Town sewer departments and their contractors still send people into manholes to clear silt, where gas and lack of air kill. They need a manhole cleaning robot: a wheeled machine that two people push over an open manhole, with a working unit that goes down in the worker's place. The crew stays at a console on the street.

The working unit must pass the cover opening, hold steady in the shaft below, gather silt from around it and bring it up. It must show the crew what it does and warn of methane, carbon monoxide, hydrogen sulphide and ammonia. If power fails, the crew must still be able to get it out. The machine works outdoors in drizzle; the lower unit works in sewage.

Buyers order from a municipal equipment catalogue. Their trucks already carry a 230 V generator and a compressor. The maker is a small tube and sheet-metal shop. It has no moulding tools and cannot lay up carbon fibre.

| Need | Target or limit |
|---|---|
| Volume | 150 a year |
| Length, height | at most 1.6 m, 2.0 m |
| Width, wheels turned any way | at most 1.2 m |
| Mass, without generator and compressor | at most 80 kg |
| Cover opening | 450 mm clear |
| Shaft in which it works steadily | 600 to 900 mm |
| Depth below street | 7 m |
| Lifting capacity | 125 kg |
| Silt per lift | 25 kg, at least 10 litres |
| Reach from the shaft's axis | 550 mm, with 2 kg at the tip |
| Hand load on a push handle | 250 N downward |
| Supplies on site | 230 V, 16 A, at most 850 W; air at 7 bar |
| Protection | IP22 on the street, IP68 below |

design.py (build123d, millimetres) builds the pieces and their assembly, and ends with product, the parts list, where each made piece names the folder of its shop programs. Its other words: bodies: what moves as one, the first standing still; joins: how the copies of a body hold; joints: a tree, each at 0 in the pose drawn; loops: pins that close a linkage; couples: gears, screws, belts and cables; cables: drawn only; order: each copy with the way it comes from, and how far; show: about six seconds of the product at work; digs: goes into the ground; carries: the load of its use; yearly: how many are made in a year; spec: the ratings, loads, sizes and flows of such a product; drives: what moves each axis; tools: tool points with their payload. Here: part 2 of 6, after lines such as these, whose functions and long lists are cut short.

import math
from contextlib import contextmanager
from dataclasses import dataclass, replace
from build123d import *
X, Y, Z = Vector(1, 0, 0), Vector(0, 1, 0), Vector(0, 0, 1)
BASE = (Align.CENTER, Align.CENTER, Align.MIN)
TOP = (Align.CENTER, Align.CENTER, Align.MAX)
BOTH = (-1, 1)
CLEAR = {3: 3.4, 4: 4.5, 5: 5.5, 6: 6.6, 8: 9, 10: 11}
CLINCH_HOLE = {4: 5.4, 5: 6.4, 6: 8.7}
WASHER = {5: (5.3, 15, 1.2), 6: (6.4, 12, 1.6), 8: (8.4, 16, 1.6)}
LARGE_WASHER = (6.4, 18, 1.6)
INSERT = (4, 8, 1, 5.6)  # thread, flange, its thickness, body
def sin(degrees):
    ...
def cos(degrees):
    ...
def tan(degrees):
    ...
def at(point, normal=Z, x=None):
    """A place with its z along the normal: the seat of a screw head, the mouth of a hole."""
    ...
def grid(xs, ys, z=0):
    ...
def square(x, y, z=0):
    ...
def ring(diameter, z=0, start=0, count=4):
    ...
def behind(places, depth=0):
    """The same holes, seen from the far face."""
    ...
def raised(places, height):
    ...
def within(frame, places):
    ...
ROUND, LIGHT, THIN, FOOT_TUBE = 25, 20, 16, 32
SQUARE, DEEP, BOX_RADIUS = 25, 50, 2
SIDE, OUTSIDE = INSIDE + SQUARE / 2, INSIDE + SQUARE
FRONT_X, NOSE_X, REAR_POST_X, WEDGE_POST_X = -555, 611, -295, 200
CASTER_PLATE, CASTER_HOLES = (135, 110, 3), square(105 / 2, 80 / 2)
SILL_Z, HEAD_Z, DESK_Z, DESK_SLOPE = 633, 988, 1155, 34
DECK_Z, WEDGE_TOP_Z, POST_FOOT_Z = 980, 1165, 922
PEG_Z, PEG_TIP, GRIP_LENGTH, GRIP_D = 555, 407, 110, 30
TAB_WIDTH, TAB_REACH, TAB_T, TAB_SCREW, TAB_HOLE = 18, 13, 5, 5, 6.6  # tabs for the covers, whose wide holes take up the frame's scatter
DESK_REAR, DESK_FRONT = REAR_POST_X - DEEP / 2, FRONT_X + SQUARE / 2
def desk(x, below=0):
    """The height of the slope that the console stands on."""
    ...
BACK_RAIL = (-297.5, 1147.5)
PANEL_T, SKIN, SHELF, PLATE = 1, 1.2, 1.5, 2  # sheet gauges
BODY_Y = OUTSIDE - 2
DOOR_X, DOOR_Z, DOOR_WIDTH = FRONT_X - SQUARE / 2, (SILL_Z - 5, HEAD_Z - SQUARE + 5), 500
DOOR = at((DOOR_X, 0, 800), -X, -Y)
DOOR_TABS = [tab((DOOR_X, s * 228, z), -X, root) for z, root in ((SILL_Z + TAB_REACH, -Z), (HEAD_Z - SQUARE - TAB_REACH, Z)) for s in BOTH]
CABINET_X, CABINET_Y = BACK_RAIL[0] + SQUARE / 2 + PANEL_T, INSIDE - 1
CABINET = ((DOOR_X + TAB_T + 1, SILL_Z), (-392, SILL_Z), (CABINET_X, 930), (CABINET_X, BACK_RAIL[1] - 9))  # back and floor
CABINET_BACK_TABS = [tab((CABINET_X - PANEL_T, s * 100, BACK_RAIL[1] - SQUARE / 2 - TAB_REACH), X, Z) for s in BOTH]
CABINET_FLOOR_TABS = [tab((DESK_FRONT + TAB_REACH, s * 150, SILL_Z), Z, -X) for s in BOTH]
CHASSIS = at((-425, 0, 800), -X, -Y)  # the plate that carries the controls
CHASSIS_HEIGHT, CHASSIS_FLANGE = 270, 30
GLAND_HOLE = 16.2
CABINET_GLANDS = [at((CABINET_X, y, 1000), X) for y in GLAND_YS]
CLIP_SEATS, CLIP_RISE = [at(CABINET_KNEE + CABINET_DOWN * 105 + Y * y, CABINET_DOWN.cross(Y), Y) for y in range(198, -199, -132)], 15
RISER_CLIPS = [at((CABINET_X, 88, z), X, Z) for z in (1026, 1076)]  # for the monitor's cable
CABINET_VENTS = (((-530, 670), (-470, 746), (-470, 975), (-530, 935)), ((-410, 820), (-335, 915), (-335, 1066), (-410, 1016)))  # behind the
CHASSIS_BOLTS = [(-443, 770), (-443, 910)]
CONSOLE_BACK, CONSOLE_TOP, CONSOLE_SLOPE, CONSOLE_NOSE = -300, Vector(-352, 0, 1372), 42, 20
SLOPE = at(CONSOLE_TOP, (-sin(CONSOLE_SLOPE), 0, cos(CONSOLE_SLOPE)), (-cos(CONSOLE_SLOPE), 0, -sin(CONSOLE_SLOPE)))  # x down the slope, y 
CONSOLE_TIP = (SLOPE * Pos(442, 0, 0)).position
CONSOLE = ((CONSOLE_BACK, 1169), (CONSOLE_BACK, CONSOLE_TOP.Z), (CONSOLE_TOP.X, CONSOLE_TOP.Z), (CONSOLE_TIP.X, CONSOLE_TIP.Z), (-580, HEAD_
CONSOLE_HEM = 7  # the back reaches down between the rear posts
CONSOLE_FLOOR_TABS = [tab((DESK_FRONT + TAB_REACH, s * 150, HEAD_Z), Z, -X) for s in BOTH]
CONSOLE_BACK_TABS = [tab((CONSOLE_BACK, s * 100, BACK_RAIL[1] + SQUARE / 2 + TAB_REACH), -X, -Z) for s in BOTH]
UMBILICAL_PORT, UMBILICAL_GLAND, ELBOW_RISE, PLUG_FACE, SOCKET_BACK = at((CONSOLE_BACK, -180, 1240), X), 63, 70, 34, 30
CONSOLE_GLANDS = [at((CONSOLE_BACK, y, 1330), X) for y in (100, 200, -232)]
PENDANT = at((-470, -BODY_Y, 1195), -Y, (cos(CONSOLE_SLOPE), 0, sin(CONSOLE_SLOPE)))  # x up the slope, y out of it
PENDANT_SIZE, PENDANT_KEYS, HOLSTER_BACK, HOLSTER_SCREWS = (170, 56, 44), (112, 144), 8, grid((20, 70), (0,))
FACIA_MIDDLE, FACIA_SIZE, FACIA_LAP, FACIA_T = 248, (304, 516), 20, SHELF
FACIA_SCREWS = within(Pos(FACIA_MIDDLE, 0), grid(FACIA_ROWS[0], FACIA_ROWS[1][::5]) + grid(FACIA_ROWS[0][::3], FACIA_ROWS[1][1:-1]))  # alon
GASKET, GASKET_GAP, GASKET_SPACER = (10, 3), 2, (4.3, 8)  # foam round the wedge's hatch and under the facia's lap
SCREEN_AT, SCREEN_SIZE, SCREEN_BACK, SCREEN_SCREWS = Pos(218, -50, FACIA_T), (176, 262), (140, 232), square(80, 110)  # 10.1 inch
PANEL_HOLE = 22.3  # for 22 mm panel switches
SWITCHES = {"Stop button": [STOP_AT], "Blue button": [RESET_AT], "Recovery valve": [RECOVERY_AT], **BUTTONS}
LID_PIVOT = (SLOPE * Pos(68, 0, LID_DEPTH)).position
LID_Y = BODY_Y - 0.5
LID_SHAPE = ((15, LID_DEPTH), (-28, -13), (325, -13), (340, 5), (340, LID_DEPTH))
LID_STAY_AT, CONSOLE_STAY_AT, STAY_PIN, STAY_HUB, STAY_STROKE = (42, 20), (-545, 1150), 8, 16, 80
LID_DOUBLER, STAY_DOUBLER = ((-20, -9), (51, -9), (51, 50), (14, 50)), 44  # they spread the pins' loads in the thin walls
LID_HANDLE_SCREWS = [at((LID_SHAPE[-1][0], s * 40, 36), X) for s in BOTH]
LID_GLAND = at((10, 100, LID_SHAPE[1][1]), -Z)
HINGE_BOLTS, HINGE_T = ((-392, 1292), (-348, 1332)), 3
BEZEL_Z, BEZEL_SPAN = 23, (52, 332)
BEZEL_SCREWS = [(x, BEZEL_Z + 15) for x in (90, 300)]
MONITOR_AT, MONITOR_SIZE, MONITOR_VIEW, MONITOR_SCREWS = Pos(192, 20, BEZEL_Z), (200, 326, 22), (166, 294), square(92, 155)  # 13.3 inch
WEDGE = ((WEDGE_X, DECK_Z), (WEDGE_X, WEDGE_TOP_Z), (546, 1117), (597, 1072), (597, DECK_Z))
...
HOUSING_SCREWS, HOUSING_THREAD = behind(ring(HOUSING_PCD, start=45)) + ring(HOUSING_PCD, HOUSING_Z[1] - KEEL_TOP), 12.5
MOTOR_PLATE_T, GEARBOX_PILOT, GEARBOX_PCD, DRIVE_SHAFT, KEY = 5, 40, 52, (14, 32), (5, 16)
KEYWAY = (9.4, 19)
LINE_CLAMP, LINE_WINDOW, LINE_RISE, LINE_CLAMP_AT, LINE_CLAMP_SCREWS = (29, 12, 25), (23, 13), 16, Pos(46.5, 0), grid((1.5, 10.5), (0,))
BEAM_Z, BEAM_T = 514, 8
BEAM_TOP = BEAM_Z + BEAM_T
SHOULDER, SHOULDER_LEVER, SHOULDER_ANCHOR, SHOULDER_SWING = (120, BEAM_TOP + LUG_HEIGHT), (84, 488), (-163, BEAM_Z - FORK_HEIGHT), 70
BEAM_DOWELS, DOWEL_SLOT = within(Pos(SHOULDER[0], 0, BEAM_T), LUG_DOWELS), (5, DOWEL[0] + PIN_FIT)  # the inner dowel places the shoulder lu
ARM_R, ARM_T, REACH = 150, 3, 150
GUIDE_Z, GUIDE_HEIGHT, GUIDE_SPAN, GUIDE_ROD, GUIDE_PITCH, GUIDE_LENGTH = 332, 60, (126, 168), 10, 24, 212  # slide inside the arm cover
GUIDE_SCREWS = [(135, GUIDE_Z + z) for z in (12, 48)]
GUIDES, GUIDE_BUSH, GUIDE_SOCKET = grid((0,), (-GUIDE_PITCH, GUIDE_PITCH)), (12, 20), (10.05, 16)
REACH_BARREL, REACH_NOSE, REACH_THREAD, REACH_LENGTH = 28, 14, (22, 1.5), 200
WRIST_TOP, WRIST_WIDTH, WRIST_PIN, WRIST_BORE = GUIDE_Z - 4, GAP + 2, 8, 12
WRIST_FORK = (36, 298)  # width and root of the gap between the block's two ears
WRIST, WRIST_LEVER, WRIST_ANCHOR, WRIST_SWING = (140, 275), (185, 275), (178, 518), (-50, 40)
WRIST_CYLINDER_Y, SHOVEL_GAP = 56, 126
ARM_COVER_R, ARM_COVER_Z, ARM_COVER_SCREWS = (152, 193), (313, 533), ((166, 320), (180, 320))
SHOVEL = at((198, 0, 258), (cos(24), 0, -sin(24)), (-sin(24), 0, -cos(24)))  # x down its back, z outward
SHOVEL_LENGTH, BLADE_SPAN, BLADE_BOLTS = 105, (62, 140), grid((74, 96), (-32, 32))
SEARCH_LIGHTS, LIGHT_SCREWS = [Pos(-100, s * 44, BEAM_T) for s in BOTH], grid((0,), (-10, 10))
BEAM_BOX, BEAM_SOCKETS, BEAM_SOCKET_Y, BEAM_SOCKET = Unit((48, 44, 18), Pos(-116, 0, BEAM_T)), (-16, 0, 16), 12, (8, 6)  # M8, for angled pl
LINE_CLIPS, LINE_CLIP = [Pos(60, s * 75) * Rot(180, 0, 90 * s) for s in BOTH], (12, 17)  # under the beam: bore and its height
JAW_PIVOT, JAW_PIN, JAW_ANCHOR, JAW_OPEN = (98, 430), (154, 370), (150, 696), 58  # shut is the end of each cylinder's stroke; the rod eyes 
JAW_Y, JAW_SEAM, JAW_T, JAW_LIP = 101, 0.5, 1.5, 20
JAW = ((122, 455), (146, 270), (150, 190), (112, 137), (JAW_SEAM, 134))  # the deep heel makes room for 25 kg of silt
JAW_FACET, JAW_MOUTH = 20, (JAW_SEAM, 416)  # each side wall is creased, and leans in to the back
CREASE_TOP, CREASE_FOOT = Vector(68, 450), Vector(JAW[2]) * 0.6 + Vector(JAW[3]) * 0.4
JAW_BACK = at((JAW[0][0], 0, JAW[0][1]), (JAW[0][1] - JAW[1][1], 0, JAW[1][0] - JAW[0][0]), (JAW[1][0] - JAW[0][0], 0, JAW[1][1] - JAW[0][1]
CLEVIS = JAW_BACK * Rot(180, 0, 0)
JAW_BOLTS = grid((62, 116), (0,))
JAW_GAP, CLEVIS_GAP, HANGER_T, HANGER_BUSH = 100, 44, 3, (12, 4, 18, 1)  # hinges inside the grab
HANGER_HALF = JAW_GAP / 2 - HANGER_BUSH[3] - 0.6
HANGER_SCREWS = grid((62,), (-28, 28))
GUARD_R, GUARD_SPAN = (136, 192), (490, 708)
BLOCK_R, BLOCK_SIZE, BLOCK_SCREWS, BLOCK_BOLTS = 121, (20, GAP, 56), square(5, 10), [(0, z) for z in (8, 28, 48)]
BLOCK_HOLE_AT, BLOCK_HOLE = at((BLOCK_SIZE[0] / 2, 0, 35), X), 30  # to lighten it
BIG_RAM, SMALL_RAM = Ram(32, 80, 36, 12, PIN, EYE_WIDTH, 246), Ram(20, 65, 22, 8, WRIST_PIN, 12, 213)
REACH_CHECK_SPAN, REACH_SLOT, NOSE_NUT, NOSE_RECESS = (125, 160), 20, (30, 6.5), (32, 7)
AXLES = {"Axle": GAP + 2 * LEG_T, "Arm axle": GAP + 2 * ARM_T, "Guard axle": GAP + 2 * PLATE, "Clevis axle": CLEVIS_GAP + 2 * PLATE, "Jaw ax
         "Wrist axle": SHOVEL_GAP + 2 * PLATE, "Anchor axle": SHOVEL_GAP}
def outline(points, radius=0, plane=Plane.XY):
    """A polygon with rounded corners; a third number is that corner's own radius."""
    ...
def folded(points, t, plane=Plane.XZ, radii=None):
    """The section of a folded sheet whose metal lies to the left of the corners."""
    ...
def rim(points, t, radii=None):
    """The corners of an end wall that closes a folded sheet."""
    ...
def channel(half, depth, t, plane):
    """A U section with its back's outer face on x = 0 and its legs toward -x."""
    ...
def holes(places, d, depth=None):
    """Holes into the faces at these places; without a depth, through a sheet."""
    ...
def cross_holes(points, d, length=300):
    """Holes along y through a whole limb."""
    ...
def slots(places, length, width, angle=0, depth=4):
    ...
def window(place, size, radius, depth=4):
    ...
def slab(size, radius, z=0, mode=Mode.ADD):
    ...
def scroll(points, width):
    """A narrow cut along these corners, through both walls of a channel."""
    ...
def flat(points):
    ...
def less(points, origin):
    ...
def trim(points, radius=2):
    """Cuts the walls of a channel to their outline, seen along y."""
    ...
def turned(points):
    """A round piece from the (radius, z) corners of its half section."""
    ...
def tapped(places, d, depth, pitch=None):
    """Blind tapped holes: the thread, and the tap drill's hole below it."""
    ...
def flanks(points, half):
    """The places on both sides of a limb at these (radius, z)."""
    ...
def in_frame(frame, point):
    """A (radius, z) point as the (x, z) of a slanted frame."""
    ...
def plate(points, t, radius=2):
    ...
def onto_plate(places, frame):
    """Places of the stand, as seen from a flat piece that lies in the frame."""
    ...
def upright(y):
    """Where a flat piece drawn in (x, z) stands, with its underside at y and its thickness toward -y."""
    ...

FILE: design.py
def make_door():
    with BuildPart() as door:
        with BuildSketch(), Locations((0, sum(DOOR_Z) / 2 - DOOR.position.Z)):
            RectangleRounded(DOOR_WIDTH, DOOR_Z[1] - DOOR_Z[0], 6)
        extrude(amount=PANEL_T)
        holes(onto_plate(DOOR_TABS, DOOR), TAB_HOLE)
        slots(grid((222,), range(-100, -20, 13)), 24, 4, 40)
    return door.part


def make_cabinet():
    with BuildPart() as cabinet:
        extrude(folded(CABINET, PANEL_T), amount=CABINET_Y - PANEL_T, both=True)
        holes(CABINET_BACK_TABS + CABINET_FLOOR_TABS, TAB_HOLE)
        holes(CABINET_GLANDS, GLAND_HOLE)
        holes(CLIP_SEATS + RISER_CLIPS, CLEAR[4])
    return cabinet.part


def make_cabinet_side():
    with BuildPart() as wall:
        front, top = CABINET[0][0], BACK_RAIL[1] - SQUARE / 2 - 2
        plate(rim(CABINET, PANEL_T)[:-1] + [(CABINET_X, top), (DESK_REAR - 20, top), (DESK_FRONT + 4, HEAD_Z - 5), (DESK_FRONT + 4, HEAD_Z - SQUARE - 2), (front, HEAD_Z - SQUARE - 2)], PANEL_T, 0)
        holes(flat(CHASSIS_BOLTS), CLEAR[5])
        for vent in CABINET_VENTS:
            extrude(outline(vent, 8), amount=PANEL_T, mode=Mode.SUBTRACT)
    return wall.part


def make_chassis():
    with BuildPart() as chassis:
        half = CABINET_Y - PANEL_T
        extrude(folded(((-half, CHASSIS_FLANGE), (-half, -SHELF), (half, -SHELF), (half, CHASSIS_FLANGE)), SHELF), amount=CHASSIS_HEIGHT / 2, both=True)
        for unit in (VALVES, DRIVER, COMPUTER, QUAD, FUSES, UPS):
            holes(within(unit.place, unit.feet), CLEAR[4])
            slots([unit.place], unit.size[0] - 30, unit.size[1] - 34)
        holes(within(BOARD_AT, BOARD_HOLES), STANDOFF_HOLE)
        for x, length in ((-50, 60), (38, 84)):
            slots([BOARD_AT * Pos(x, 14)], length, 40)
        holes(within(CHASSIS.inverse(), flanks(CHASSIS_BOLTS, half)), CLINCH_HOLE[5])
    return chassis.part


def make_console():
    with BuildPart() as console:
        post_top = CONSOLE[0][1]
        extrude(folded(((CONSOLE_BACK, post_top - CONSOLE_HEM), *CONSOLE[1:]), SKIN, radii={3: CONSOLE_NOSE}), amount=BODY_Y - SKIN, both=True)
        with Locations(*grid((CONSOLE_BACK,), (-SIDE, SIDE), post_top)):
            Box(6, SQUARE + 10, CONSOLE_HEM, align=TOP, mode=Mode.SUBTRACT)
        with BuildSketch(SLOPE), Locations((FACIA_MIDDLE, 0)):
            RectangleRounded(*(v - 2 * FACIA_LAP for v in FACIA_SIZE), 8)
        extrude(amount=3, both=True, mode=Mode.SUBTRACT)
        with Locations(*grid((FRONT_X + 20,), (-SIDE, SIDE), HEAD_Z)):  # the floor passes between the front posts
            Box(SQUARE + 42, SQUARE + 10, 6, mode=Mode.SUBTRACT)
        holes(within(SLOPE, FACIA_SCREWS), CLINCH_HOLE[4])
        holes(CONSOLE_FLOOR_TABS + CONSOLE_BACK_TABS, TAB_HOLE)
        holes([UMBILICAL_PORT], UMBILICAL_GLAND + 0.4)
        holes(CONSOLE_GLANDS, GLAND_HOLE)
        chin = Vector(CONSOLE[4][0], 0, CONSOLE[4][1])
        way = (CONSOLE_TIP - chin).normalized()
        slots(within(at(chin, way.cross(Y), way), grid((48,), range(-195, 196, 30))), 42, 9, 18)
    return console.part


def make_console_side():
    with BuildPart() as wall:
        post_top = CONSOLE[0][1]
        plate(rim(CONSOLE, SKIN, {3: CONSOLE_NOSE})[:-1] + [(DOOR_X, HEAD_Z), (DESK_REAR - 3, desk(DESK_REAR - 3)), (DESK_REAR - 3, post_top)], SKIN, 0)
        holes(flat(HINGE_BOLTS), CLEAR[5])
        holes(flat([CONSOLE_STAY_AT]), CLEAR[6])
    return wall.part


def make_holster_side():
    with BuildPart() as wall:
        add(make_console_side())
        holes(onto_plate(within(PENDANT, HOLSTER_SCREWS), upright(0)), CLEAR[4])
    return wall.part


def make_facia():
    with BuildPart() as facia:
        with BuildSketch():
            with Locations((FACIA_MIDDLE, 0)):
                RectangleRounded(*FACIA_SIZE, 6)
            with Locations(tuple(SCREEN_AT.position)[:2]):
                RectangleRounded(*(v + 2 for v in SCREEN_BACK), 3, mode=Mode.SUBTRACT)
        extrude(amount=FACIA_T)
        holes(FACIA_SCREWS + within(SCREEN_AT, SCREEN_SCREWS), CLEAR[4])
        holes(flat(sum(SWITCHES.values(), [])), PANEL_HOLE)
    return facia.part


def make_hinge_plate():
    with BuildPart() as hinge:
        (x0, z0), (x1, z1), pivot = *HINGE_BOLTS, (LID_PIVOT.X, LID_PIVOT.Z)
        plate([(x0 - 2, z0 - 18), (x1 + 18, z1 - 2), (pivot[0] + 8, pivot[1] + 17), (pivot[0] - 20, pivot[1] - 2)], HINGE_T, 10)
        holes(flat(HINGE_BOLTS), CLEAR[5])
        holes(flat([pivot]), STAY_PIN + 0.25)
    return hinge.part


def make_lid():
    with BuildPart() as lid:
        extrude(folded(LID_SHAPE, SKIN), amount=LID_Y - SKIN, both=True)
        holes(LID_HANDLE_SCREWS, CLEAR[4])
        holes([LID_GLAND], GLAND_HOLE)
    return lid.part


def make_lid_side():
    with BuildPart() as wall:
        plate(rim(LID_SHAPE, SKIN), SKIN, 0)
        holes(flat([(0, 0), LID_STAY_AT]), CLEAR[6])
        holes(flat(BEZEL_SCREWS), CLEAR[4])
    return wall.part


def make_lid_doubler():
    with BuildPart() as doubler:
        plate(LID_DOUBLER, PLATE, 3)
        holes(flat([(0, 0), LID_STAY_AT]), CLEAR[6])
    return doubler.part


def make_stay_doubler():
    with BuildPart() as doubler:
        Cylinder(STAY_DOUBLER / 2, PLATE, align=BASE)
        holes([Pos()], CLEAR[6])
    return doubler.part


def make_bezel():
    with BuildPart() as bezel:
        half, lip = LID_Y - SKIN, BEZEL_Z + 26
        extrude(folded(((-half, lip), (-half, BEZEL_Z), (half, BEZEL_Z), (half, lip)), SKIN, Plane.YZ.offset(BEZEL_SPAN[0])), amount=BEZEL_SPAN[1] - BEZEL_SPAN[0])
        with Locations(MONITOR_AT):
            Box(*MONITOR_VIEW, 6, mode=Mode.SUBTRACT)
        holes(within(MONITOR_AT, MONITOR_SCREWS), CLEAR[4])
        holes(flanks(BEZEL_SCREWS, half), CLINCH_HOLE[4])
    return bezel.part


def make_wedge():
    with BuildPart() as wedge:
        extrude(folded(WEDGE[::-1], PANEL_T), amount=BODY_Y - SKIN, both=True)
        holes(WEDGE_TABS, CLINCH_HOLE[5])
        holes(WEDGE_GLANDS, GLAND_HOLE)
        holes([WEDGE_EARTH], 5)
        with BuildSketch(WEDGE_TOP), Locations((COVER_LENGTH / 2, 0)):
            RectangleRounded(*WEDGE_HATCH, 12)
        extrude(amount=-4, mode=Mode.SUBTRACT)
        slots(within(at((WEDGE[-1][0], 0, DECK_Z + 32), X, Y), grid(range(-208, 209, 26), (0,))), 36, 8, 70)
    return wedge.part


def make_wedge_side():
    with BuildPart() as wall:
        plate(rim(WEDGE[::-1], PANEL_T), SKIN, 0)
        slots(grid(range(264, 570, 20), (DECK_Z + 24,)), 30, 6, 42)
        holes(flat(WEDGE_SCREWS), CLINCH_HOLE[6])
    return wall.part


def make_wedge_cover():
    with BuildPart() as cover:
        tray(BODY_Y + COVER_GAP + PANEL_T, 80, PANEL_T, COVER_LENGTH + 80)
        (x, z), r = in_frame(WEDGE_COVER, WEDGE_SCREWS[0]), COVER_EAR
        trim([(4, 1), (4, -COVER_SKIRT, 3), (x - 2 * r, -COVER_SKIRT, 10), (x - r, z - r, 20), (x + r, z - r, 20), (x + r, z + 14, 14), (COVER_LENGTH, -6), (COVER_LENGTH, 1)], 0)
        cross_holes([in_frame(WEDGE_COVER, p) for p in WEDGE_SCREWS], CLEAR[6], 3 * BODY_Y)
        holes([COVER_EARTH], 5)
    return cover.part


def make_wedge_floor():
    with BuildPart() as floor:
        (x, y), (side_half, front_half), relief = (v / 2 for v in FLOOR_SIZE), (v / 2 for v in BAFFLE_SPANS), 6
        half = [(BAFFLE_X - relief, front_half + 2), (x, front_half + 2, 3), (x, y, 3), (side_half + 2, y), (side_half + 2, y - relief), (-side_half - 2, y - relief), (-side_half - 2, y), (-x, y, 6)]
        plate(half + [(p[0], -p[1], *p[2:]) for p in half[::-1]], SHELF, 0)
        extrude(folded(((-y, BAFFLE_HEIGHT), (-y, 0), (y, 0), (y, BAFFLE_HEIGHT)), SHELF, Plane.YZ), amount=side_half, both=True)
        extrude(folded(((0, 0), (BAFFLE_X, 0), (BAFFLE_X, BAFFLE_HEIGHT)), SHELF), amount=front_half, both=True)
        holes(onto_plate(FLOOR_TABS, FLOOR), TAB_HOLE)
        for unit in (SUPPLY_48, SUPPLY_12, INLET_BOX, REGULATOR):
            holes(within(unit.place, unit.feet), CLEAR[4])
        holes(within(RAIL_AT, RAIL_SCREWS), CLINCH_HOLE[4])
        holes([INLET_BOX.place], 24)
        holes([EARTH_AT], 5)
    return floor.part


def make_side_band():
    with BuildPart() as band:
        end, knee, crest = BAND_HALF - 1, BAND_HALF - 62, BAND_HALF - 125
        extrude(folded(((-end, 0), (-knee, 0), (-crest, BAND_BOW), (crest, BAND_BOW), (knee, 0), (end, 0)), BAND_T, radii=dict.fromkeys(range(1, 5), 2 * BAND_T)), amount=BAND_HEIGHT / 2, both=True)
        slots(within(Pos(0, -BAND_HEIGHT / 2), BAND_PINS), BAND_HEIGHT + STAY_PIN, STAY_PIN + 0.4, 90, BAND_T + 1)
        holes([latch * p for latch in LATCHES for p in LATCH_SCREWS], CLEAR[4], BAND_T)
        slots([Pos(0, 0, BAND_BOW)], 110, 16, depth=BAND_T + 1)
    return band.part


def make_bonnet():
    with BuildPart() as bonnet:
        (x0, x1), notch = BONNET_SPAN, 40
        wide, narrow = (SIDE - x * BONNET_TAPER for x in BONNET_SPAN)
        plate([(x1, -narrow), (x1, narrow), (x0, wide), (x0, wide - 70), (x0 + notch, wide - 130), (x0 + notch, 130 - wide), (x0, 70 - wide), (x0, -wide)], PANEL_T, 6)
        holes(BONNET_TABS, TAB_HOLE)
        holes(within(Pos(260, 0), square(32, 20)), CLEAR[5])
        for s in BOTH:
            slots(flat((x, s * (SIDE - x * BONNET_TAPER - 26)) for x in range(180, 345, 20)), 24, 5, 50 * s)
    return bonnet.part


def make_roof():
    with BuildPart() as roof:
        extrude(folded(((-ROOF_X, -ROOF_SKIRT), (-ROOF_X, 0), (ROOF_X, 0), (ROOF_X, -ROOF_SKIRT)), SKIN), amount=ROOF_Y, both=True)
        holes(HOIST_BOLTS, CLEAR[8])
        holes([LAMP_AT, ENTRY_CAMERA_AT] + FLOODS, CLEAR[5])
    return roof.part

def make_hose_hanger():
    """It lies on the roof under the hoist's two rear bolts, and reaches down over its edge."""
    with BuildPart() as hanger:
        saddle, (near, far), half = ROOF.inverse() * HOSE_CREST, (p.position for p in HOIST_BOLTS[:2]), HOSE_HANGER_WIDTH / 2
        x, y, top = saddle.position.X + SADDLE_LUG[1], saddle.position.Y, SKIN + HOSE_HANGER_T
        with Locations((0, y, 0)):
            add(extrude(folded(((x + 14, top), (x, top), (x, saddle.position.Z + 30)), HOSE_HANGER_T, radii={1: 1.5 * HOSE_HANGER_T}), amount=half, both=True, mode=Mode.PRIVATE))
        neck = [(x + 14, y + half), (x + 14, y - half)]
        extrude(outline([*neck, (near.X + 11, y - half, 8), (far.X + 11, far.Y + 11, 8), (far.X - 11, far.Y + 11, 8), (x + 24, y + half, 8)], plane=Plane.XY.offset(SKIN)), amount=HOSE_HANGER_T, dir=Z)
        holes(raised(HOIST_BOLTS[:2], top), CLEAR[8], HOSE_HANGER_T)
        holes(within(saddle, behind(SADDLE_BOLTS, SADDLE_LUG[1] - SADDLE_LUG[0] + HOSE_HANGER_T)), CLEAR[6], HOSE_HANGER_T)
    return hanger.part


# ---- Diving unit: body
def octagon(across, diagonal):
    c = diagonal * math.sqrt(2) - across
    return [(across, c), (c, across), (-c, across), (-across, c), (-across, -c), (-c, -across), (c, -across), (across, -c)]


def four_ears(half, radius=6):
    """An outline with an ear toward each leg."""
    ear = [(r, -y) for r, y in half] + list(half[::-1])
    return [(*tuple((Rot(0, 0, 45 + 90 * k) * Pos(r, y)).position)[:2], radius) for k in range(4) for r, y in ear]


def on_legs(places):
    return [Rot(0, 0, 45 + 90 * k) * p for k in range(4) for p in places]


def on_cameras(places):
    return [Rot(0, 0, turn) * p for turn in CAMERA_TURNS for p in places]


def make_crown_plate():
    with BuildPart() as crown:
        corners, gap = four_ears(CROWN_EAR), HOSE_D / 2 + 1
        edge = corners[5][1]
        plate(corners[:5] + [(gap, edge, 2), (gap, HOSE_Y - gap, 20), (-gap, HOSE_Y - gap, 20), (-gap, edge, 2)] + corners[7:], LAMINATE)
        holes(raised(POSTS, LAMINATE), CLEAR[8], LAMINATE)
        holes(raised(on_legs(within(Pos(HIP[0], 0), LUG_SCREWS)), LAMINATE), CLEAR[5], LAMINATE)
        holes(raised(on_cameras(MOUNT_SCREWS), LAMINATE), CLEAR[5], LAMINATE)
        holes(raised(CLAMP_SCREWS, LAMINATE), CLEAR[6], LAMINATE)
        holes(raised(HEAD_BOX.feet, LAMINATE), CLEAR[4], LAMINATE)
        holes([Pos(0, 0, LAMINATE)], CROWN_WAY, LAMINATE)
    return crown.part


def make_keel_plate():
    with BuildPart() as keel:
        plate(four_ears(KEEL_EAR), LAMINATE)
        holes(raised(POSTS, LAMINATE), CLEAR[8], LAMINATE)
        holes(raised(on_legs(within(Pos(LEG_ANCHOR[0], 0), FORK_SCREWS)) + ring(HOUSING_PCD, start=45), LAMINATE), CLEAR[5], LAMINATE)
        holes([Pos(0, 0, LAMINATE)], HOUSING_SPIGOT + 0.2, LAMINATE)
        holes(within(Rot(0, 0, 90) * LINE_CLAMP_AT, raised(LINE_CLAMP_SCREWS, LAMINATE)), CLEAR[4], LAMINATE)
        holes(raised(DRAINS, LAMINATE), DRAIN, LAMINATE)
    return keel.part


def post(length):
    with BuildPart() as rod:
        hexagon(POST_FLATS, length)
        tapped([Pos(0, 0, length), Rot(180, 0, 0)], 8, POST_THREAD)
    return rod.part


def make_body_post():
    with BuildPart() as rod:
        add(post(CROWN_Z - KEEL_TOP))
        with Locations(*[at((0, 0, z - KEEL_TOP), Y) for z in HULL_SCREW_Z]):
            Cylinder(2, POST_FLATS + 2, mode=Mode.SUBTRACT)
    return rod.part


def make_tray_post():
    return post(TRAY_Z - CROWN_Z - LAMINATE)


def half_hull():
    extrude(folded([(HULL_FLAT, 0.3)] + octagon(HULL_FLAT, HULL_DIAGONAL)[:4] + [(-HULL_FLAT, 0.3)], SKIN, Plane.XY), amount=CROWN_Z - KEEL_TOP - 0.5)
    holes(within(ON_KEEL, HULL_SCREWS), CLEAR[4])
    holes(within(ON_KEEL, HULL_PORTS), GROMMET[1])


def make_front_hull():
    with BuildPart() as hull:
        half_hull()
        window(ON_KEEL * HATCH, HATCH_SIZE, 10)
        holes(within(ON_KEEL * HATCH, HATCH_SCREWS), CLINCH_HOLE[4])
    return hull.part


def make_rear_hull():
    with BuildPart() as hull:
        half_hull()
        slots([ON_KEEL * at((0, HULL_FLAT, z), Y, X) for z in (810, 820, 830)], 48, 4)
        slots([ON_KEEL * at((0, HULL_FLAT, HULL_WAY_Z), Y, X)], *HULL_WAY)
        window(ON_KEEL * COUPLING, [size + 0.6 for size in COUPLING_BACK[:2]], 4)
        holes(within(ON_KEEL * COUPLING, COUPLING_SCREWS), CLEAR[4])
    return hull.part


def make_hatch_cover():
    with BuildPart() as cover:
        slab((*HATCH_COVER, PANEL_T), 6)
        holes(HATCH_SCREWS, CLEAR[4])
    return cover.part


def make_coil_tray():
    with BuildPart() as tray:
        plate(four_ears(((48, 22), (TRAY_R, 11)), 8), TRAY_T)
        holes(raised(POSTS, TRAY_T), CLEAR[8], TRAY_T)
        holes([Pos(0, 0, TRAY_T)], CLEAR[10], TRAY_T)
        slots(on_legs([Pos(134, 0)]), 100, 12, depth=TRAY_T)
    return tray.part


def make_camera_mount():
    with BuildPart() as mount:
        (toe, heel), (brow, lip), seat = MOUNT_FOOT, MOUNT_VISOR, CAMERA_AT.position
        visor = [(CAMERA_AT * Pos(brow, 0, z)).position for z in (0, -lip)]
        extrude(folded([(toe, 0), (heel, 0), (heel, seat.Z - (seat.X - heel) * tan(CAMERA_TILT)), *[(p.X, p.Z) for p in visor]], PLATE), amount=MOUNT_WIDTH / 2, both=True)
        holes([CAMERA_AT] + MOUNT_SCREWS, CLEAR[5])
        holes([CAMERA_AT * CAMERA_LEAD], 7)
    return mount.part


def make_lug():
    with BuildPart() as lug:
        with BuildSketch(Plane.XZ):
            Circle(LUG_RADIUS)
            Rectangle(2 * LUG_RADIUS, LUG_HEIGHT, align=(Align.CENTER, Align.MIN))
            Circle(LUG_BORE / 2, mode=Mode.SUBTRACT)
        extrude(amount=HUB_WIDTH / 2, both=True)
        tapped(raised(LUG_SCREWS, LUG_HEIGHT), 5, SHORT_THREAD)
        holes(raised(LUG_DOWELS, LUG_HEIGHT), DOWEL[0], DOWEL_HOLE)
    return lug.part


def make_fork():
    with BuildPart() as fork:
        with BuildSketch(Plane.XZ):
            Circle(FORK_RADIUS)
            Rectangle(2 * FORK_RADIUS, FORK_HEIGHT, align=(Align.CENTER, Align.MAX))
            Circle((PIN + PLAY) / 2, mode=Mode.SUBTRACT)
        extrude(amount=FORK_WIDTH / 2, both=True)
        with Locations((0, 0, -FORK_SLOT[1])):
            Box(40, FORK_SLOT[0], 40, align=BASE, mode=Mode.SUBTRACT)
        tapped(behind(FORK_SCREWS, FORK_HEIGHT), 5, LONG_THREAD)
    return fork.part


def fork_pin_section():
    r, grip = PIN / 2, FORK_WIDTH + END_PLAY
    return [(0, 3), (6.5, 3), (7, 2.5), (7, 0), (r, 0), (r, -grip), (CLIP[0] / 2, -grip), (CLIP[0] / 2, -grip - CLIP_GROOVE), (r, -grip - CLIP_GROOVE), (r, -grip - 3), (r - 0.5, -grip - 3.5), (0, -grip - 3.5)]


def make_fork_pin():
    return turned(fork_pin_section())


def make_axle(length=AXLES["Axle"], d=PIN, screw=AXLE_SCREW):
    """It passes through the reamed holes of both plates, and ends flush under a large washer."""
    with BuildPart() as axle:
        Cylinder(d / 2, length)
        chamfer(axle.edges().filter_by(GeomType.CIRCLE), AXLE_CHAMFER)
        tapped([Pos(0, 0, length / 2), Pos(0, 0, -length / 2) * Rot(180, 0, 0)], screw, AXLE_THREAD)
    return axle.part


def make_arm_axle():
    return make_axle(AXLES["Arm axle"])


def make_guard_axle():
    return make_axle(AXLES["Guard axle"])


def make_clevis_axle():
    return make_axle(AXLES["Clevis axle"])


def make_jaw_axle():
    return make_axle(AXLES["Jaw axle"])


def make_wrist_axle():
    return make_axle(AXLES["Wrist axle"], WRIST_PIN, WRIST_SCREW)


def make_anchor_axle():
    return make_axle(AXLES["Anchor axle"], WRIST_PIN, WRIST_SCREW)


@dataclass(frozen=True)
class Sleeve:
    """A turned ring, with a spigot below z = 0 if it is a bush."""
    bore: float
    d: float
    length: float
    spigot: float = 0
    depth: float = 0
    lead_in: float = 0.5


PIVOT_BUSH = Sleeve(PIN + BUSH_PLAY, 26, (GAP - HUB_WIDTH) / 2 - END_PLAY, LUG_BORE + BUSH_PRESS, 17)
WRIST_BUSH = Sleeve(WRIST_PIN + BUSH_PLAY, 16, (SHOVEL_GAP - WRIST_WIDTH) / 2 - END_PLAY, WRIST_BORE + BUSH_PRESS, 14)
EYE_SPACER = Sleeve(10.2, 16, (GAP - EYE_WIDTH) / 2 - END_PLAY)
CLEVIS_SPACER = Sleeve(10.2, 16, (CLEVIS_GAP - EYE_WIDTH) / 2 - END_PLAY)
WRIST_SPACER = Sleeve(WRIST_PIN - BUSH_PRESS, 12, WRIST_CYLINDER_Y - SMALL_RAM.eye / 2 - WRIST_WIDTH / 2 - PLATE - END_PLAY)
LEVER_SPACER = Sleeve(8.2, 12, WRIST_CYLINDER_Y - SMALL_RAM.eye / 2 - END_PLAY)
INNER_SPACER = Sleeve(25.2, 30, BEARING_Z[1] - BEARING_Z[0] - BEARING[2])
OUTER_SPACER = Sleeve(42, 46.8, INNER_SPACER.length)
NUT_SPACER = replace(INNER_SPACER, length=NUT_LIFT)  # it lifts the nut clear of the circlip's lugs


def sleeve(s):
    with BuildPart() as piece:
        Cylinder(s.d / 2, s.length, align=BASE)
        if s.spigot:
            Cylinder(s.spigot / 2, s.depth, align=TOP)
        if s.spigot and s.lead_in:
            chamfer(piece.edges().filter_by(GeomType.CIRCLE).sort_by(Axis.Z)[0], s.lead_in)
        Cylinder(s.bore / 2, 2 * (s.length + s.depth), mode=Mode.SUBTRACT)
    return piece.part


def make_pivot_bush():
    return sleeve(PIVOT_BUSH)


def make_wrist_bush():
    return sleeve(WRIST_BUSH)


def make_eye_spacer():
    return sleeve(EYE_SPACER)


def make_clevis_spacer():
    return sleeve(CLEVIS_SPACER)


def make_wrist_spacer():
    return sleeve(WRIST_SPACER)


def make_lever_spacer():
    return sleeve(LEVER_SPACER)


def make_inner_spacer():
    return sleeve(INNER_SPACER)


def make_outer_spacer():
    return sleeve(OUTER_SPACER)


def make_nut_spacer():
    return sleeve(NUT_SPACER)


# ---- Legs
def make_leg_plate():
    with BuildPart() as leg:
        plate(less([(74, 950, 14), (100, 950, 14), (170, 892, 20), (172, 660, 40), (172, 572, 14), (141, 572, 14)], HIP), LEG_T)
        holes(raised(flat(less([HIP, LEG_PIN, ROLLER_AT], HIP)), LEG_T), PIN + PIN_FIT, LEG_T)
        holes(raised(flat(less(COVER_SCREWS, HIP)), LEG_T), INSERT[3], LEG_T)
        extrude(outline(less(LEG_WINDOW, HIP), 6), amount=LEG_T, dir=Z, mode=Mode.SUBTRACT)
    return leg.part


def make_leg_cover():
    with BuildPart() as cover:
        half, front = GAP / 2 + LEG_T + PANEL_T, LEG_COVER_R - HIP[0]
        extrude(channel(half, 90, PANEL_T, Plane(origin=(front, 0, 0))), amount=-340)
        trim(less(LEG_COVER, HIP), 0)
        cross_holes(less(COVER_SCREWS, HIP), CLEAR[4])
        cross_holes(less([LEG_PIN], HIP), LARGE_WASHER[1] + 1)
        slots([at((front, s * 14, 790 - HIP[1]), X, Z) for s in BOTH], 122, 5)
    return cover.part


# ---- Slew drive
def housing_section():
    (z0, z1), seat, groove, (waist, flange) = HOUSING_Z, BEARING[1] / 2, BEARING_Z[1] + BEARING[2], HOUSING_WAIST
    inside = [(HOUSING_BELL / 2, z1), (HOUSING_BELL / 2, groove + 6), (seat + 1, groove + 6), (seat, groove + 5), (seat, groove + CIRCLIP[1] + 0.1), (CIRCLIP[0] / 2, groove + CIRCLIP[1] + 0.1),
              (CIRCLIP[0] / 2, groove), (seat, groove), (seat, BEARING_Z[0]), (SEAL[1] / 2 + SEAL_MOUTH[0] * tan(SEAL_MOUTH[1]), BEARING_Z[0]), (SEAL[1] / 2, BEARING_Z[0] - SEAL_MOUTH[0]),
              (SEAL[1] / 2, SEAL_Z), (SEAL_STOP / 2, SEAL_Z), (SEAL_STOP / 2, z0)]
    outside = [(HOUSING_SPIGOT / 2 - 1, z0), (HOUSING_SPIGOT / 2, z0 + 1), (HOUSING_SPIGOT / 2, KEEL_TOP), (HOUSING_D / 2, KEEL_TOP), (HOUSING_D / 2, KEEL_TOP + flange), (waist / 2, KEEL_TOP + flange),
               (waist / 2, z1 - flange), (HOUSING_D / 2, z1 - flange), (HOUSING_D / 2, z1)]
    return less(inside + outside, (0, KEEL_TOP))


def make_slew_housing():
    with BuildPart() as housing:
        add(turned(housing_section()))
        tapped(HOUSING_SCREWS, 5, HOUSING_THREAD)
    return housing.part


def stem_section():
    seat, nut, cone = BEARING[0] / 2 + 0.005, BEARING_Z[1] + BEARING[2], (SEAL[0] - SEAL_CONE[0]) / 2 / tan(SEAL_CONE[1])
    return less([(0, BEAM_TOP - 6), (STEM_PILOT / 2 - 0.5, BEAM_TOP - 6), (STEM_PILOT / 2, BEAM_TOP - 5.5), (STEM_PILOT / 2, BEAM_TOP), (STEM_FLANGE[0] / 2, BEAM_TOP), (STEM_FLANGE[0] / 2, BEAM_TOP + STEM_FLANGE[1]),
                 (SEAL[0] / 2, BEAM_TOP + STEM_FLANGE[1]), (SEAL[0] / 2, BEARING_Z[0] - cone), (SEAL_CONE[0] / 2, BEARING_Z[0]), (seat, BEARING_Z[0]), (seat, nut), (BEARING[0] / 2, nut + 1), (BEARING[0] / 2, nut + 17),
                 (STEM_NECK / 2, nut + 18.5), (STEM_NECK / 2, STEM_TOP), (0, STEM_TOP)], (0, BEAM_TOP))


def make_stem():
    with BuildPart() as stem:
        add(turned(stem_section()))
        top = STEM_TOP - BEAM_TOP
        holes([Pos(0, 0, top)], DRIVE_SHAFT[0] + SOCKET_PLAY, STEM_SOCKET)
        with Locations((0, 0, top)):
            Box(KEYWAY[0], KEY[0] + 2 * SOCKET_PLAY, KEYWAY[1], align=(Align.MIN, Align.CENTER, Align.MAX), mode=Mode.SUBTRACT)
        holes(raised(STEM_SCREWS, STEM_FLANGE[1]), 6, STEM_FLANGE[1])
        holes(behind([Pos(0, 0, stem_section()[0][1])]), *STEM_BORE)
    return stem.part


def make_motor_plate():
    with BuildPart() as adapter:
        Cylinder(HOUSING_D / 2, MOTOR_PLATE_T, align=BASE)
        holes([Pos(0, 0, MOTOR_PLATE_T)], GEARBOX_PILOT + 0.2, MOTOR_PLATE_T)
        holes(ring(HOUSING_PCD, MOTOR_PLATE_T) + ring(GEARBOX_PCD, MOTOR_PLATE_T, 45), CLEAR[5], MOTOR_PLATE_T)
    return adapter.part


# ---- Beam and arm
def across_beam(places):
    """Places of a jaw's frame, on both arms of the beam."""
    return [Rot(0, 0, 90 * s) * p for s in BOTH for p in places]


def make_beam():
    with BuildPart() as beam:
        tip, tail, end = SHOULDER[0] + LUG_RADIUS, SHOULDER_ANCHOR[0] - 13, BLOCK_R + BLOCK_SIZE[0] / 2
        half = [(tip, 18), (80, 18), (50, 40), (50, 66), (69, 66), (69, 84), (30, 98), (30, end), (-30, end), (-30, 98), (-50, 84), (-50, 40), (-68, 26), (-84, 26), (-84, 62), (-116, 62), (-116, 24), (tail, 24)]
        plate(half + [(x, -y) for x, y in half[::-1]], BEAM_T, 4)
        holes([Pos(0, 0, BEAM_T)], STEM_PILOT + 0.2, BEAM_T)
        holes(raised(STEM_SCREWS + across_beam(HANGER_SCREWS), BEAM_T), CLEAR[6], BEAM_T)
        holes(raised(within(Pos(SHOULDER[0], 0), LUG_SCREWS) + within(Pos(SHOULDER_ANCHOR[0], 0), FORK_SCREWS) + across_beam(within(Pos(BLOCK_R, 0), BLOCK_SCREWS)), BEAM_T), CLEAR[5], BEAM_T)
        holes([light * p for light in SEARCH_LIGHTS for p in LIGHT_SCREWS] + within(BEAM_BOX.place, BEAM_BOX.feet), CLEAR[4], BEAM_T)
        holes(within(LINE_CLAMP_AT, raised(LINE_CLAMP_SCREWS, BEAM_T)) + behind(LINE_CLIPS, BEAM_T), CLEAR[4], BEAM_T)
        holes(BEAM_DOWELS[:1], DOWEL[0], BEAM_T)
        slots(BEAM_DOWELS[1:], *DOWEL_SLOT, depth=BEAM_T)
    return beam.part


def make_tail_cover():
    with BuildPart() as cover:
        extrude(folded(((-17, -38), (-17, 0), (18, 0)), PLATE), amount=24, both=True)
        holes(FORK_SCREWS, CLEAR[5])
    return cover.part


def make_arm_plate():
    with BuildPart() as arm:
        plate(less([(106, 559, 12), (146, 559, 12), (ARM_R, 500, 20), (ARM_R, GUIDE_Z), (124, GUIDE_Z), (124, 420, 20), (68, 476, 12), (72, 502, 10)], SHOULDER), ARM_T, 3)
        holes(flat(less([SHOULDER, SHOULDER_LEVER], SHOULDER)), PIN + PIN_FIT)
        holes(flat(less(GUIDE_SCREWS, SHOULDER)), CLEAR[5])
    return arm.part


GUIDE_THREADS = flanks(less(GUIDE_SCREWS, (ARM_R, GUIDE_Z)), GAP / 2)
WRIST_THREADS = (([Pos()], 10, 16, 1.25), (flanks(less(ARM_COVER_SCREWS, (ARM_R, WRIST_TOP)), WRIST_WIDTH / 2), 4, 9.5))
BLOCK_THREADS = ((behind(BLOCK_SCREWS), 5, LONG_THREAD), (flanks(BLOCK_BOLTS, GAP / 2), 5, SHORT_THREAD))


def make_guide_block():
    with BuildPart() as block:
        with Locations((GUIDE_SPAN[0] - ARM_R, 0, 0)):
            Box(GUIDE_SPAN[1] - GUIDE_SPAN[0], GAP, GUIDE_HEIGHT, align=(Align.MIN, Align.CENTER, Align.MIN))
        holes([Pos(0, 0, GUIDE_HEIGHT)], NOSE_RECESS[0], GUIDE_HEIGHT - REACH_NOSE)
        holes([Pos(0, 0, GUIDE_HEIGHT)], REACH_THREAD[0] + 0.5, GUIDE_HEIGHT)
        holes(behind([Pos()]), *NOSE_RECESS)
        with Locations((0, 0, REACH_NOSE)):  # open to the cylinder's front port and its banjo
            Box(ARM_R - GUIDE_SPAN[0], REACH_SLOT, GUIDE_HEIGHT, align=(Align.MAX, Align.CENTER, Align.MIN), mode=Mode.SUBTRACT)
        holes(raised(GUIDES, GUIDE_HEIGHT), GUIDE_BUSH[0], GUIDE_HEIGHT)
        tapped(GUIDE_THREADS, 5, SHORT_THREAD)
    return block.part


def make_guide_rod():
    with BuildPart() as rod:
        with Locations((0, 0, -GUIDE_SOCKET[1])):
            Cylinder(GUIDE_ROD / 2, GUIDE_SOCKET[1] + GUIDE_LENGTH, align=BASE)
        chamfer(rod.edges().filter_by(GeomType.CIRCLE), 1)
    return rod.part


def make_wrist_block():
    with BuildPart() as block:
        r, z = WRIST
        extrude(outline(less([(r - 14, WRIST_TOP), (r - 14, z - 14, 13.5), (r + 14, z - 14, 13.5), (r + 14, 296, 10), (164, 312, 10), (188, 312, 2), (188, WRIST_TOP)], (ARM_R, WRIST_TOP)), plane=Plane.XZ), amount=WRIST_WIDTH / 2, both=True)
        cross_holes(less([WRIST], (ARM_R, WRIST_TOP)), WRIST_BORE)
        with Locations((0, 0, WRIST_FORK[1] - WRIST_TOP)):
            Box(100, WRIST_FORK[0], 50, align=TOP, mode=Mode.SUBTRACT)
        holes(GUIDES, *GUIDE_SOCKET)
        for threads in WRIST_THREADS:
            tapped(*threads)
    return block.part


def make_arm_cover():
    with BuildPart() as cover:
        (r0, r1), (z0, z1), origin = ARM_COVER_R, ARM_COVER_Z, (ARM_R, WRIST_TOP)
        extrude(channel(WRIST_WIDTH / 2 + PLATE, r1 - r0 + 5, PLATE, Plane(origin=(r1 - ARM_R, 0, -30))), amount=260)
        trim(less([(r0, z0, 3), (r1 + 1, z0), (r1 + 1, z1 - 6), (r1 - 6, z1 - 6), (r1 - 10, z1, 4), (r0 + 12, z1, 6), (r0, z1 - 30, 6)], origin), 0)
        cross_holes(less(ARM_COVER_SCREWS, origin), CLEAR[4])
        cross_holes(less([WRIST_ANCHOR], origin), WRIST_PIN + 0.25)
        slots([at((r1 - ARM_R, 0, 425 - WRIST_TOP), X, Z)], 110, 6)
    return cover.part


def tray(half, depth, t, length):
    """A channel along x with its back's outer face on z = 0 and its legs toward -z."""
    extrude(folded(((half, -depth), (half, 0), (-half, 0), (-half, -depth)), t, Plane.YZ), amount=length, both=True)


def make_shovel():
    with BuildPart() as shovel:
        tray(SHOVEL_GAP / 2 + PLATE, 85, PLATE, 130)
        trim([(0, 1), (0, -7, 2.5), (-22, -7, 6), (-24, -26, 10), (-4, -74, 12), (26, -74, 12), (SHOVEL_LENGTH, -24, 6), (SHOVEL_LENGTH, 1)], 0)
        cross_holes([in_frame(SHOVEL, p) for p in (WRIST, WRIST_LEVER)], WRIST_PIN + PIN_FIT)
        holes(BLADE_BOLTS, CLEAR[5])
        slots([Pos(32, 0)], 46, 3)
    return shovel.part


def make_blade():
    with BuildPart() as blade:
        (x0, x1), half = BLADE_SPAN, SHOVEL_GAP / 2 - 3
        teeth = [(x1 - 12 * (k % 2), -half + k * half / 5) for k in range(11)]
        plate([(x0, half), (x0, -half)] + teeth, PLATE, 2)
        holes(BLADE_BOLTS, CLEAR[5])
    return blade.part


# ---- Grab
def make_hanger():
    with BuildPart() as hanger:
        tray(HANGER_HALF, 110, HANGER_T, 130)
        r, z = JAW_PIVOT
        trim(less([(42, BEAM_Z + 1), (42, 490), (60, 446, 20), (r - 6, z - 16, 12), (r + 17, z - 3, 12), (r + 8, z + 12, 8), (86, 454, 10), (82, 490), (82, BEAM_Z + 1)], (0, BEAM_Z)), 0)
        cross_holes(less([JAW_PIVOT], (0, BEAM_Z)), HANGER_BUSH[0])
        holes(HANGER_SCREWS, CLEAR[6])
    return hanger.part


def make_guard_block():
    with BuildPart() as block:
        Box(*BLOCK_SIZE, align=BASE)
        holes([BLOCK_HOLE_AT], BLOCK_HOLE, BLOCK_SIZE[0])
        for threads in BLOCK_THREADS:
            tapped(*threads)
    return block.part


def make_ram_guard():
    with BuildPart() as guard:
        (r0, r1), (z0, z1), foot, origin = GUARD_R, GUARD_SPAN, BLOCK_R - BLOCK_SIZE[0] / 2 + 1, (BLOCK_R, BEAM_TOP)
        extrude(channel(GAP / 2 + PLATE, 100, PLATE, Plane(origin=(r1 - BLOCK_R, 0, -50))), amount=250)
        trim(less([(r0, z1, 8), (r1 - 18, z1, 6), (r1 - 7, z1 - 12), (r1 + 1, z1 - 12), (r1 + 1, z0 + 14), (r1 - 7, z0 + 14), (r1 - 32, z0, 6), (r0, z0, 6), (r0 - 8, BEAM_TOP, 4),
                   (foot, BEAM_TOP, 4), (foot, BEAM_TOP + BLOCK_SIZE[2], 4), (r0, BEAM_TOP + 66, 8)], origin), 0)
        cross_holes(less([JAW_ANCHOR], origin), PIN + PIN_FIT)
        cross_holes(BLOCK_BOLTS, CLEAR[5])
        slots([at((r1 - BLOCK_R, 0, 615 - BEAM_TOP), X, Z)], 128, 5)
        for z in (596, 614):
            scroll(less([(148, z), (180, z + 24)], origin), 4)
        scroll(less([(164, 570), (166, 540), (146, 527)], origin), 2.5)
    return guard.part


def from_crease(point):
    """A corner of the jaw, as how far it lies outside the side wall's crease and how far down it."""
    way, point = (CREASE_FOOT - CREASE_TOP).normalized(), Vector(*point) - CREASE_TOP
    return way.cross(point).Z, way.dot(point)


def jaw_panel(k):
    """x down the back from its corner k, z outward."""
    a, b = (Vector(x, 0, z) for x, z in JAW[k:k + 2])
    return at(a, (b - a).cross(Y), b - a), (b - a).length


def jaw_half(k, x):
    """Half the back's width, so far down that panel: its edge touches the leaning wall, for a corner weld."""
    point = (jaw_panel(k)[0] * Pos(x, 0)).position
    return JAW_Y - SKIN - from_crease((point.X, point.Z))[0] * tan(JAW_FACET)


def make_jaw_back():
    with BuildPart() as back:
        half, land = JAW_Y - SKIN, 1.5  # the edges run square across each bend
        extrude(folded(JAW[::-1], JAW_T), amount=half, both=True)
        lands = [jaw_half(0, land), jaw_half(1, 0), jaw_half(1, jaw_panel(1)[1] - land)]
        for k, start in enumerate(lands):
            panel, length = jaw_panel(k)
            end = [(length - land, lands[k + 1]), (length, lands[k + 1]), (length, half)] if k < 2 else [((CREASE_FOOT - Vector(JAW[k])).length, half)]
            edge = [(0, half), (0, start), (land, start), (3 * land, jaw_half(k, 3 * land)), *end]
            for s in BOTH:
                extrude(outline([(x, s * y) for x, y in edge], plane=Plane(panel)), amount=2 * JAW_T, both=True, mode=Mode.SUBTRACT)
        holes(within(JAW_BACK, JAW_BOLTS), CLEAR[6])
        panel, length = jaw_panel(2)
        slots(within(panel, grid((length / 2,), range(-80, 81, 20))), 44, 3)
    return back.part


def make_jaw_side():
    with BuildPart() as wall:
        top, (_, length), land = Vector(CREASE_TOP.X, JAW_Y - SKIN, CREASE_TOP.Y), from_crease(CREASE_FOOT), 1.5
        out = Vector(CREASE_TOP.Y - CREASE_FOOT.Y, 0, CREASE_FOOT.X - CREASE_TOP.X).normalized()
        extrude(folded(((-land, 0), (0, 0), (land * cos(JAW_FACET), -land * sin(JAW_FACET))), SKIN, Plane(top, out, out.cross(Y))), amount=length, dir=Y.cross(out))
        for lean, edge, corners in ((0, -land, (*JAW[3:], JAW_MOUTH)), (JAW_FACET, land, JAW[2::-1])):
            face = Plane(top, out * cos(lean) - Y * sin(lean), out * sin(lean) + Y * cos(lean))
            extrude(outline([(edge, 0), (edge, length), *[(d / cos(lean), down) for d, down in map(from_crease, corners)]], plane=face), amount=SKIN, dir=face.z_dir)
    return wall.part


def make_left_jaw_side():
    with BuildPart() as wall:
        add(make_jaw_side())
        mirror(about=Plane.XZ, mode=Mode.REPLACE)
    return wall.part


def make_jaw_lip():
    with BuildPart() as lip:
        Box(JAW_LIP, 2 * (JAW_Y - SKIN) - 8, PLATE, align=BASE)
    return lip.part


def make_jaw_bracket():
    with BuildPart() as bracket:
        tray(JAW_GAP / 2 + PLATE, 50, PLATE, 140)
        x, z = in_frame(JAW_BACK * Pos(0, 0, -JAW_T), JAW_PIVOT)
        trim([(8, 1), (8, z - 13, 12), (x + 14, z - 13, 12), (128, -16, 4), (128, 1)], 0)
        cross_holes([(x, z)], PIN + PIN_FIT)
        holes(JAW_BOLTS, CLINCH_HOLE[6])
        slots(grid((66,), (-27, 27)), 84, 24)
    return bracket.part


def make_jaw_clevis():
    with BuildPart() as clevis:
        tray(CLEVIS_GAP / 2 + PLATE, 50, PLATE, 145)
        x, z = in_frame(CLEVIS, JAW_PIN)
        trim([(52, 1), (52, -26, 8), (66, -42, 12), (108, -42, 14), (142, -16, 5), (142, 1)], 0)
        cross_holes([(x, z)], PIN + PIN_FIT)
        holes(JAW_BOLTS, CLEAR[6])
        scroll([(60, -13), (60, -23), (70, -35), (105, -35), (126, -19)], 2.5)
    return clevis.part


# ---- Circuit board
def make_valve_board():
    with BuildPart() as board:
        Box(*BOARD_SIZE, align=BASE)
        holes(BOARD_HOLES, 3.2)
    return board.part


def shank(d, length):
    add(turned([(0, 0), (d / 2, 0), (d / 2, 0.6 - length), (d / 2 - 0.6, -length), (0, -length)]))


def hexagon(flats, height, z=0, mode=Mode.ADD):
    with BuildSketch(Plane.XY.offset(z)) as sketch:
        RegularPolygon(flats / 2, 6, major_radius=False)
    extrude(sketch.sketch, amount=height, mode=mode)


def disc(d, z0, z1, mode=Mode.ADD):
    with Locations((0, 0, z0)):
        Cylinder(d / 2, z1 - z0, align=BASE, mode=mode)


def block(x, y, z, mode=Mode.ADD):
    """A box from its three spans."""
    with Locations((sum(x) / 2, sum(y) / 2, sum(z) / 2)):
        Box(x[1] - x[0], y[1] - y[0], z[1] - z[0], mode=mode)


def barrel(d, a, b, mode=Mode.ADD):
    with Locations(at(a, Vector(b) - Vector(a))):
        Cylinder(d / 2, (Vector(b) - Vector(a)).length, align=BASE, mode=mode)


def make_cap_screw(d, length):
    head, key = {3: (5.5, 2.5), 4: (7, 3), 5: (8.5, 4), 6: (10, 5), 8: (13, 6)}[d]
    with BuildPart() as screw:
        shank(d, length)
        disc(head, 0, d)
        hexagon(key, d, 0.45 * d, Mode.SUBTRACT)
    return screw.part


def make_button_screw(d, length):
    head, height, key = {4: (7.6, 2.2, 2.5), 5: (9.5, 2.75, 3), 6: (10.5, 3.3, 4)}[d]
    with BuildPart() as screw:
        shank(d, length)
        add(turned([(0, 0), (head / 2, 0), (head / 2, 0.15 * height), (0.42 * head, 0.55 * height), (0.62 * key, height), (0, height)]))
        hexagon(key, d, 0.35 * height, Mode.SUBTRACT)
    return screw.part


def make_bolt(d, length):
    with BuildPart() as bolt:
        shank(d, length)
        hexagon(*{6: (10, 4), 8: (13, 5.3), 10: (16, 6.4)}[d])
    return bolt.part


def make_lock_nut(d):
    flats, height, total = {5: (8, 4.7, 6.2), 6: (10, 5.2, 7), 8: (13, 6.8, 9.2), 10: (16, 8.4, 11.4)}[d]
    with BuildPart() as nut:
        hexagon(flats, height)
        disc(0.92 * flats, height, total)
        disc(d, 0, total, Mode.SUBTRACT)
    return nut.part

def make_washer(d):
    return sleeve(Sleeve(*WASHER[d]))


def make_large_washer():
    return sleeve(Sleeve(*LARGE_WASHER))


def make_dowel():
    with BuildPart() as dowel:
        disc(DOWEL[0], 0, DOWEL[1])
    return dowel.part


def make_clinch_nut(d):
    return sleeve(Sleeve(d, *{4: (7.9, 2), 5: (8.7, 2), 6: (11, 4)}[d], CLINCH_HOLE[d], 0.9, 0))


def make_insert():
    return sleeve(Sleeve(*INSERT, LEG_T, 0))


def make_earth_stud():
    with BuildPart() as stud:
        disc(5, 0, EARTH_STUD)
    return stud.part


def make_standoff():
    return sleeve(Sleeve(3, STANDOFF_HOLE, STANDOFF))


def make_stud():
    with BuildPart() as stud:
        disc(8, -STUD_LENGTH, 0)
    return stud.part


def make_e_clip():
    with BuildPart() as clip:
        add(sleeve(Sleeve(*CLIP)))
        block((0, 10), (-3.4, 3.4), (0, CLIP[2]), Mode.SUBTRACT)
    return clip.part


def make_shoulder_screw(shoulder):
    with BuildPart() as screw:
        disc(6, -11, 0)
        disc(STAY_PIN, 0, shoulder)
        disc(13, shoulder, shoulder + 5.5)
        hexagon(4, 4, shoulder + 2.5, Mode.SUBTRACT)
    return screw.part


def make_eye_bolt(d, length):
    with BuildPart() as eye:
        collar = 2.5 * d
        disc(d, -length, 0)
        disc(collar, 0, 0.75 * d)
        with Locations((0, 0, 2.4 * d)):
            Torus(1.75 * d, d / 2, rotation=(90, 0, 0))
    return eye.part


def make_rope_fork():
    """The rope's thimble goes on the pin, which a split ring keeps in."""
    with BuildPart() as fork:
        disc(10, -19, 0)
        disc(26, 0, 8)
        for s in BOTH:
            block((-9, 9), sorted((s * 6, s * 11)), (4, ROPE_PIN_RISE))
            barrel(22, (0, s * 6, ROPE_PIN_RISE), (0, s * 11, ROPE_PIN_RISE))
        barrel(ROPE_PIN, (0, -16, ROPE_PIN_RISE), (0, 16, ROPE_PIN_RISE))
    return fork.part


def make_tube_plug(d, wall):
    with BuildPart() as plug:
        disc(d, 0, 4)
        fillet(plug.edges().sort_by(Axis.Z)[-1], 2.5)
        disc(d - 2 * wall, -12, 0)
    return plug.part


def make_grip():
    bore = LIGHT - 0.6  # it is stretched over its tube
    return turned([(0, 3), (GRIP_D / 2, 3, 5), (GRIP_D / 2, -GRIP_LENGTH), (bore / 2, -GRIP_LENGTH), (bore / 2, 0), (0, 0)])


def make_grommet():
    bore, neck, lip = (d / 2 for d in GROMMET)
    return turned([(bore, -SKIN - 1.5), (lip, -SKIN - 1.5), (lip, -SKIN), (neck, -SKIN), (neck, 0), (lip, 0), (lip, 1.5), (bore, 1.5)])


def make_slot_grommet():
    with BuildPart() as grommet:
        for grow, z0, z1, mode in ((4, -SKIN - 1.5, -SKIN, Mode.ADD), (0, -SKIN, 0, Mode.ADD), (4, 0, 1.5, Mode.ADD), (-3, -SKIN - 1.5, 1.5, Mode.SUBTRACT)):
            with BuildSketch(Plane.XY.offset(z0)):
                SlotOverall(*(size + grow for size in HULL_WAY))
            extrude(amount=z1 - z0, mode=mode)
    return grommet.part


def make_gasket():
    with BuildPart() as gasket:
        with BuildSketch(), Locations((COVER_LENGTH / 2, 0)):
            for grow, mode in ((2 + GASKET[0], Mode.ADD), (2, Mode.SUBTRACT)):
                RectangleRounded(*(size + 2 * grow for size in WEDGE_HATCH), 12 + grow, mode=mode)
        extrude(amount=GASKET[1])
    return gasket.part


def make_facia_gasket():
    """A spacer in each hole sets its squeeze."""
    with BuildPart() as gasket:
        with BuildSketch(), Locations((FACIA_MIDDLE, 0)):
            RectangleRounded(*(size - 4 for size in FACIA_SIZE), 6)
            RectangleRounded(*(size - 2 * FACIA_LAP + 4 for size in FACIA_SIZE), 10, mode=Mode.SUBTRACT)
        extrude(amount=GASKET[1])
        holes(FACIA_SCREWS, GASKET_SPACER[1])
    return gasket.part


def make_gasket_spacer():
    return sleeve(Sleeve(*GASKET_SPACER, GASKET_GAP))


def make_gland():
    with BuildPart() as gland:
        disc(16, -8, 0)
        hexagon(19, 3.5)
        add(turned([(0, 3.5), (10.5, 3.5), (10.5, 20), (7.6, 25), (0, 25)]))
        disc(10, -8, 25, Mode.SUBTRACT)
    return gland.part


def make_cable_clip(bore=7, rise=CLIP_RISE):
    with BuildPart() as clip:
        half = bore / 2 + 3.5
        extrude(outline([(-half, 0), (half, 0), (half, rise + half, half - 1), (-half, rise + half, half - 1)], plane=Plane.YZ), amount=6, both=True)
        barrel(bore, (-6, 0, rise), (6, 0, rise), Mode.SUBTRACT)
        holes([Rot(180, 0, 0)], 4, 10.5)
    return clip.part


def make_line_clamp():
    with BuildPart() as clamp:
        Box(*LINE_CLAMP, align=BASE)
        with BuildSketch(Plane.XZ), Locations((0, LINE_RISE)):
            RectangleRounded(*LINE_WINDOW, 2)
        extrude(amount=LINE_CLAMP[1], both=True, mode=Mode.SUBTRACT)
        holes(behind(LINE_CLAMP_SCREWS), 4, 9)
    return clamp.part


def make_thin_nut(d, flats, height):
    with BuildPart() as nut:
        hexagon(flats, height)
        disc(d, 0, height, Mode.SUBTRACT)
    return nut.part


def make_latch():
    """Base and lever, shut past centre. x runs away from the pin that it draws on."""
    with BuildPart() as latch:
        block((12, 44), (-8, 8), (0, 7))
        extrude(outline([(12, 5), (22, 5), (34, 9), (52, 10), (54, 14), (20, 14), (12, 10)], 1, Plane.XZ), amount=8, both=True)
        holes(behind(LATCH_SCREWS), 4, 6)
        cross_holes([LOOP_PIVOT], LOOP_WIRE + 0.04)
    return latch.part


def make_latch_loop():
    with BuildPart() as loop:
        nose, (heel, z), half = -(STAY_PIN + LOOP_WIRE) / 2, LOOP_PIVOT, 12
        with BuildLine() as line:
            FilletPolyline(*[(x, y, z) for x, y in ((heel, half), (nose, half), (nose, -half), (heel, -half))], radius=3.5, close=True)
        with BuildSketch(Plane(line.line @ 0, z_dir=line.line % 0)):
            Circle(LOOP_WIRE / 2)
        sweep(path=line.line)
    return loop.part


def make_caster_top():
    with BuildPart() as top:
        with BuildSketch():
            RectangleRounded(*CASTER_PLATE[:2], 10)
        extrude(amount=-4)
        holes(raised(CASTER_HOLES, -2), CLEAR[10])
        disc(84, -10, -4)
        disc(20, -24, -10)
        disc(50, -27, -22.2)
    return top.part
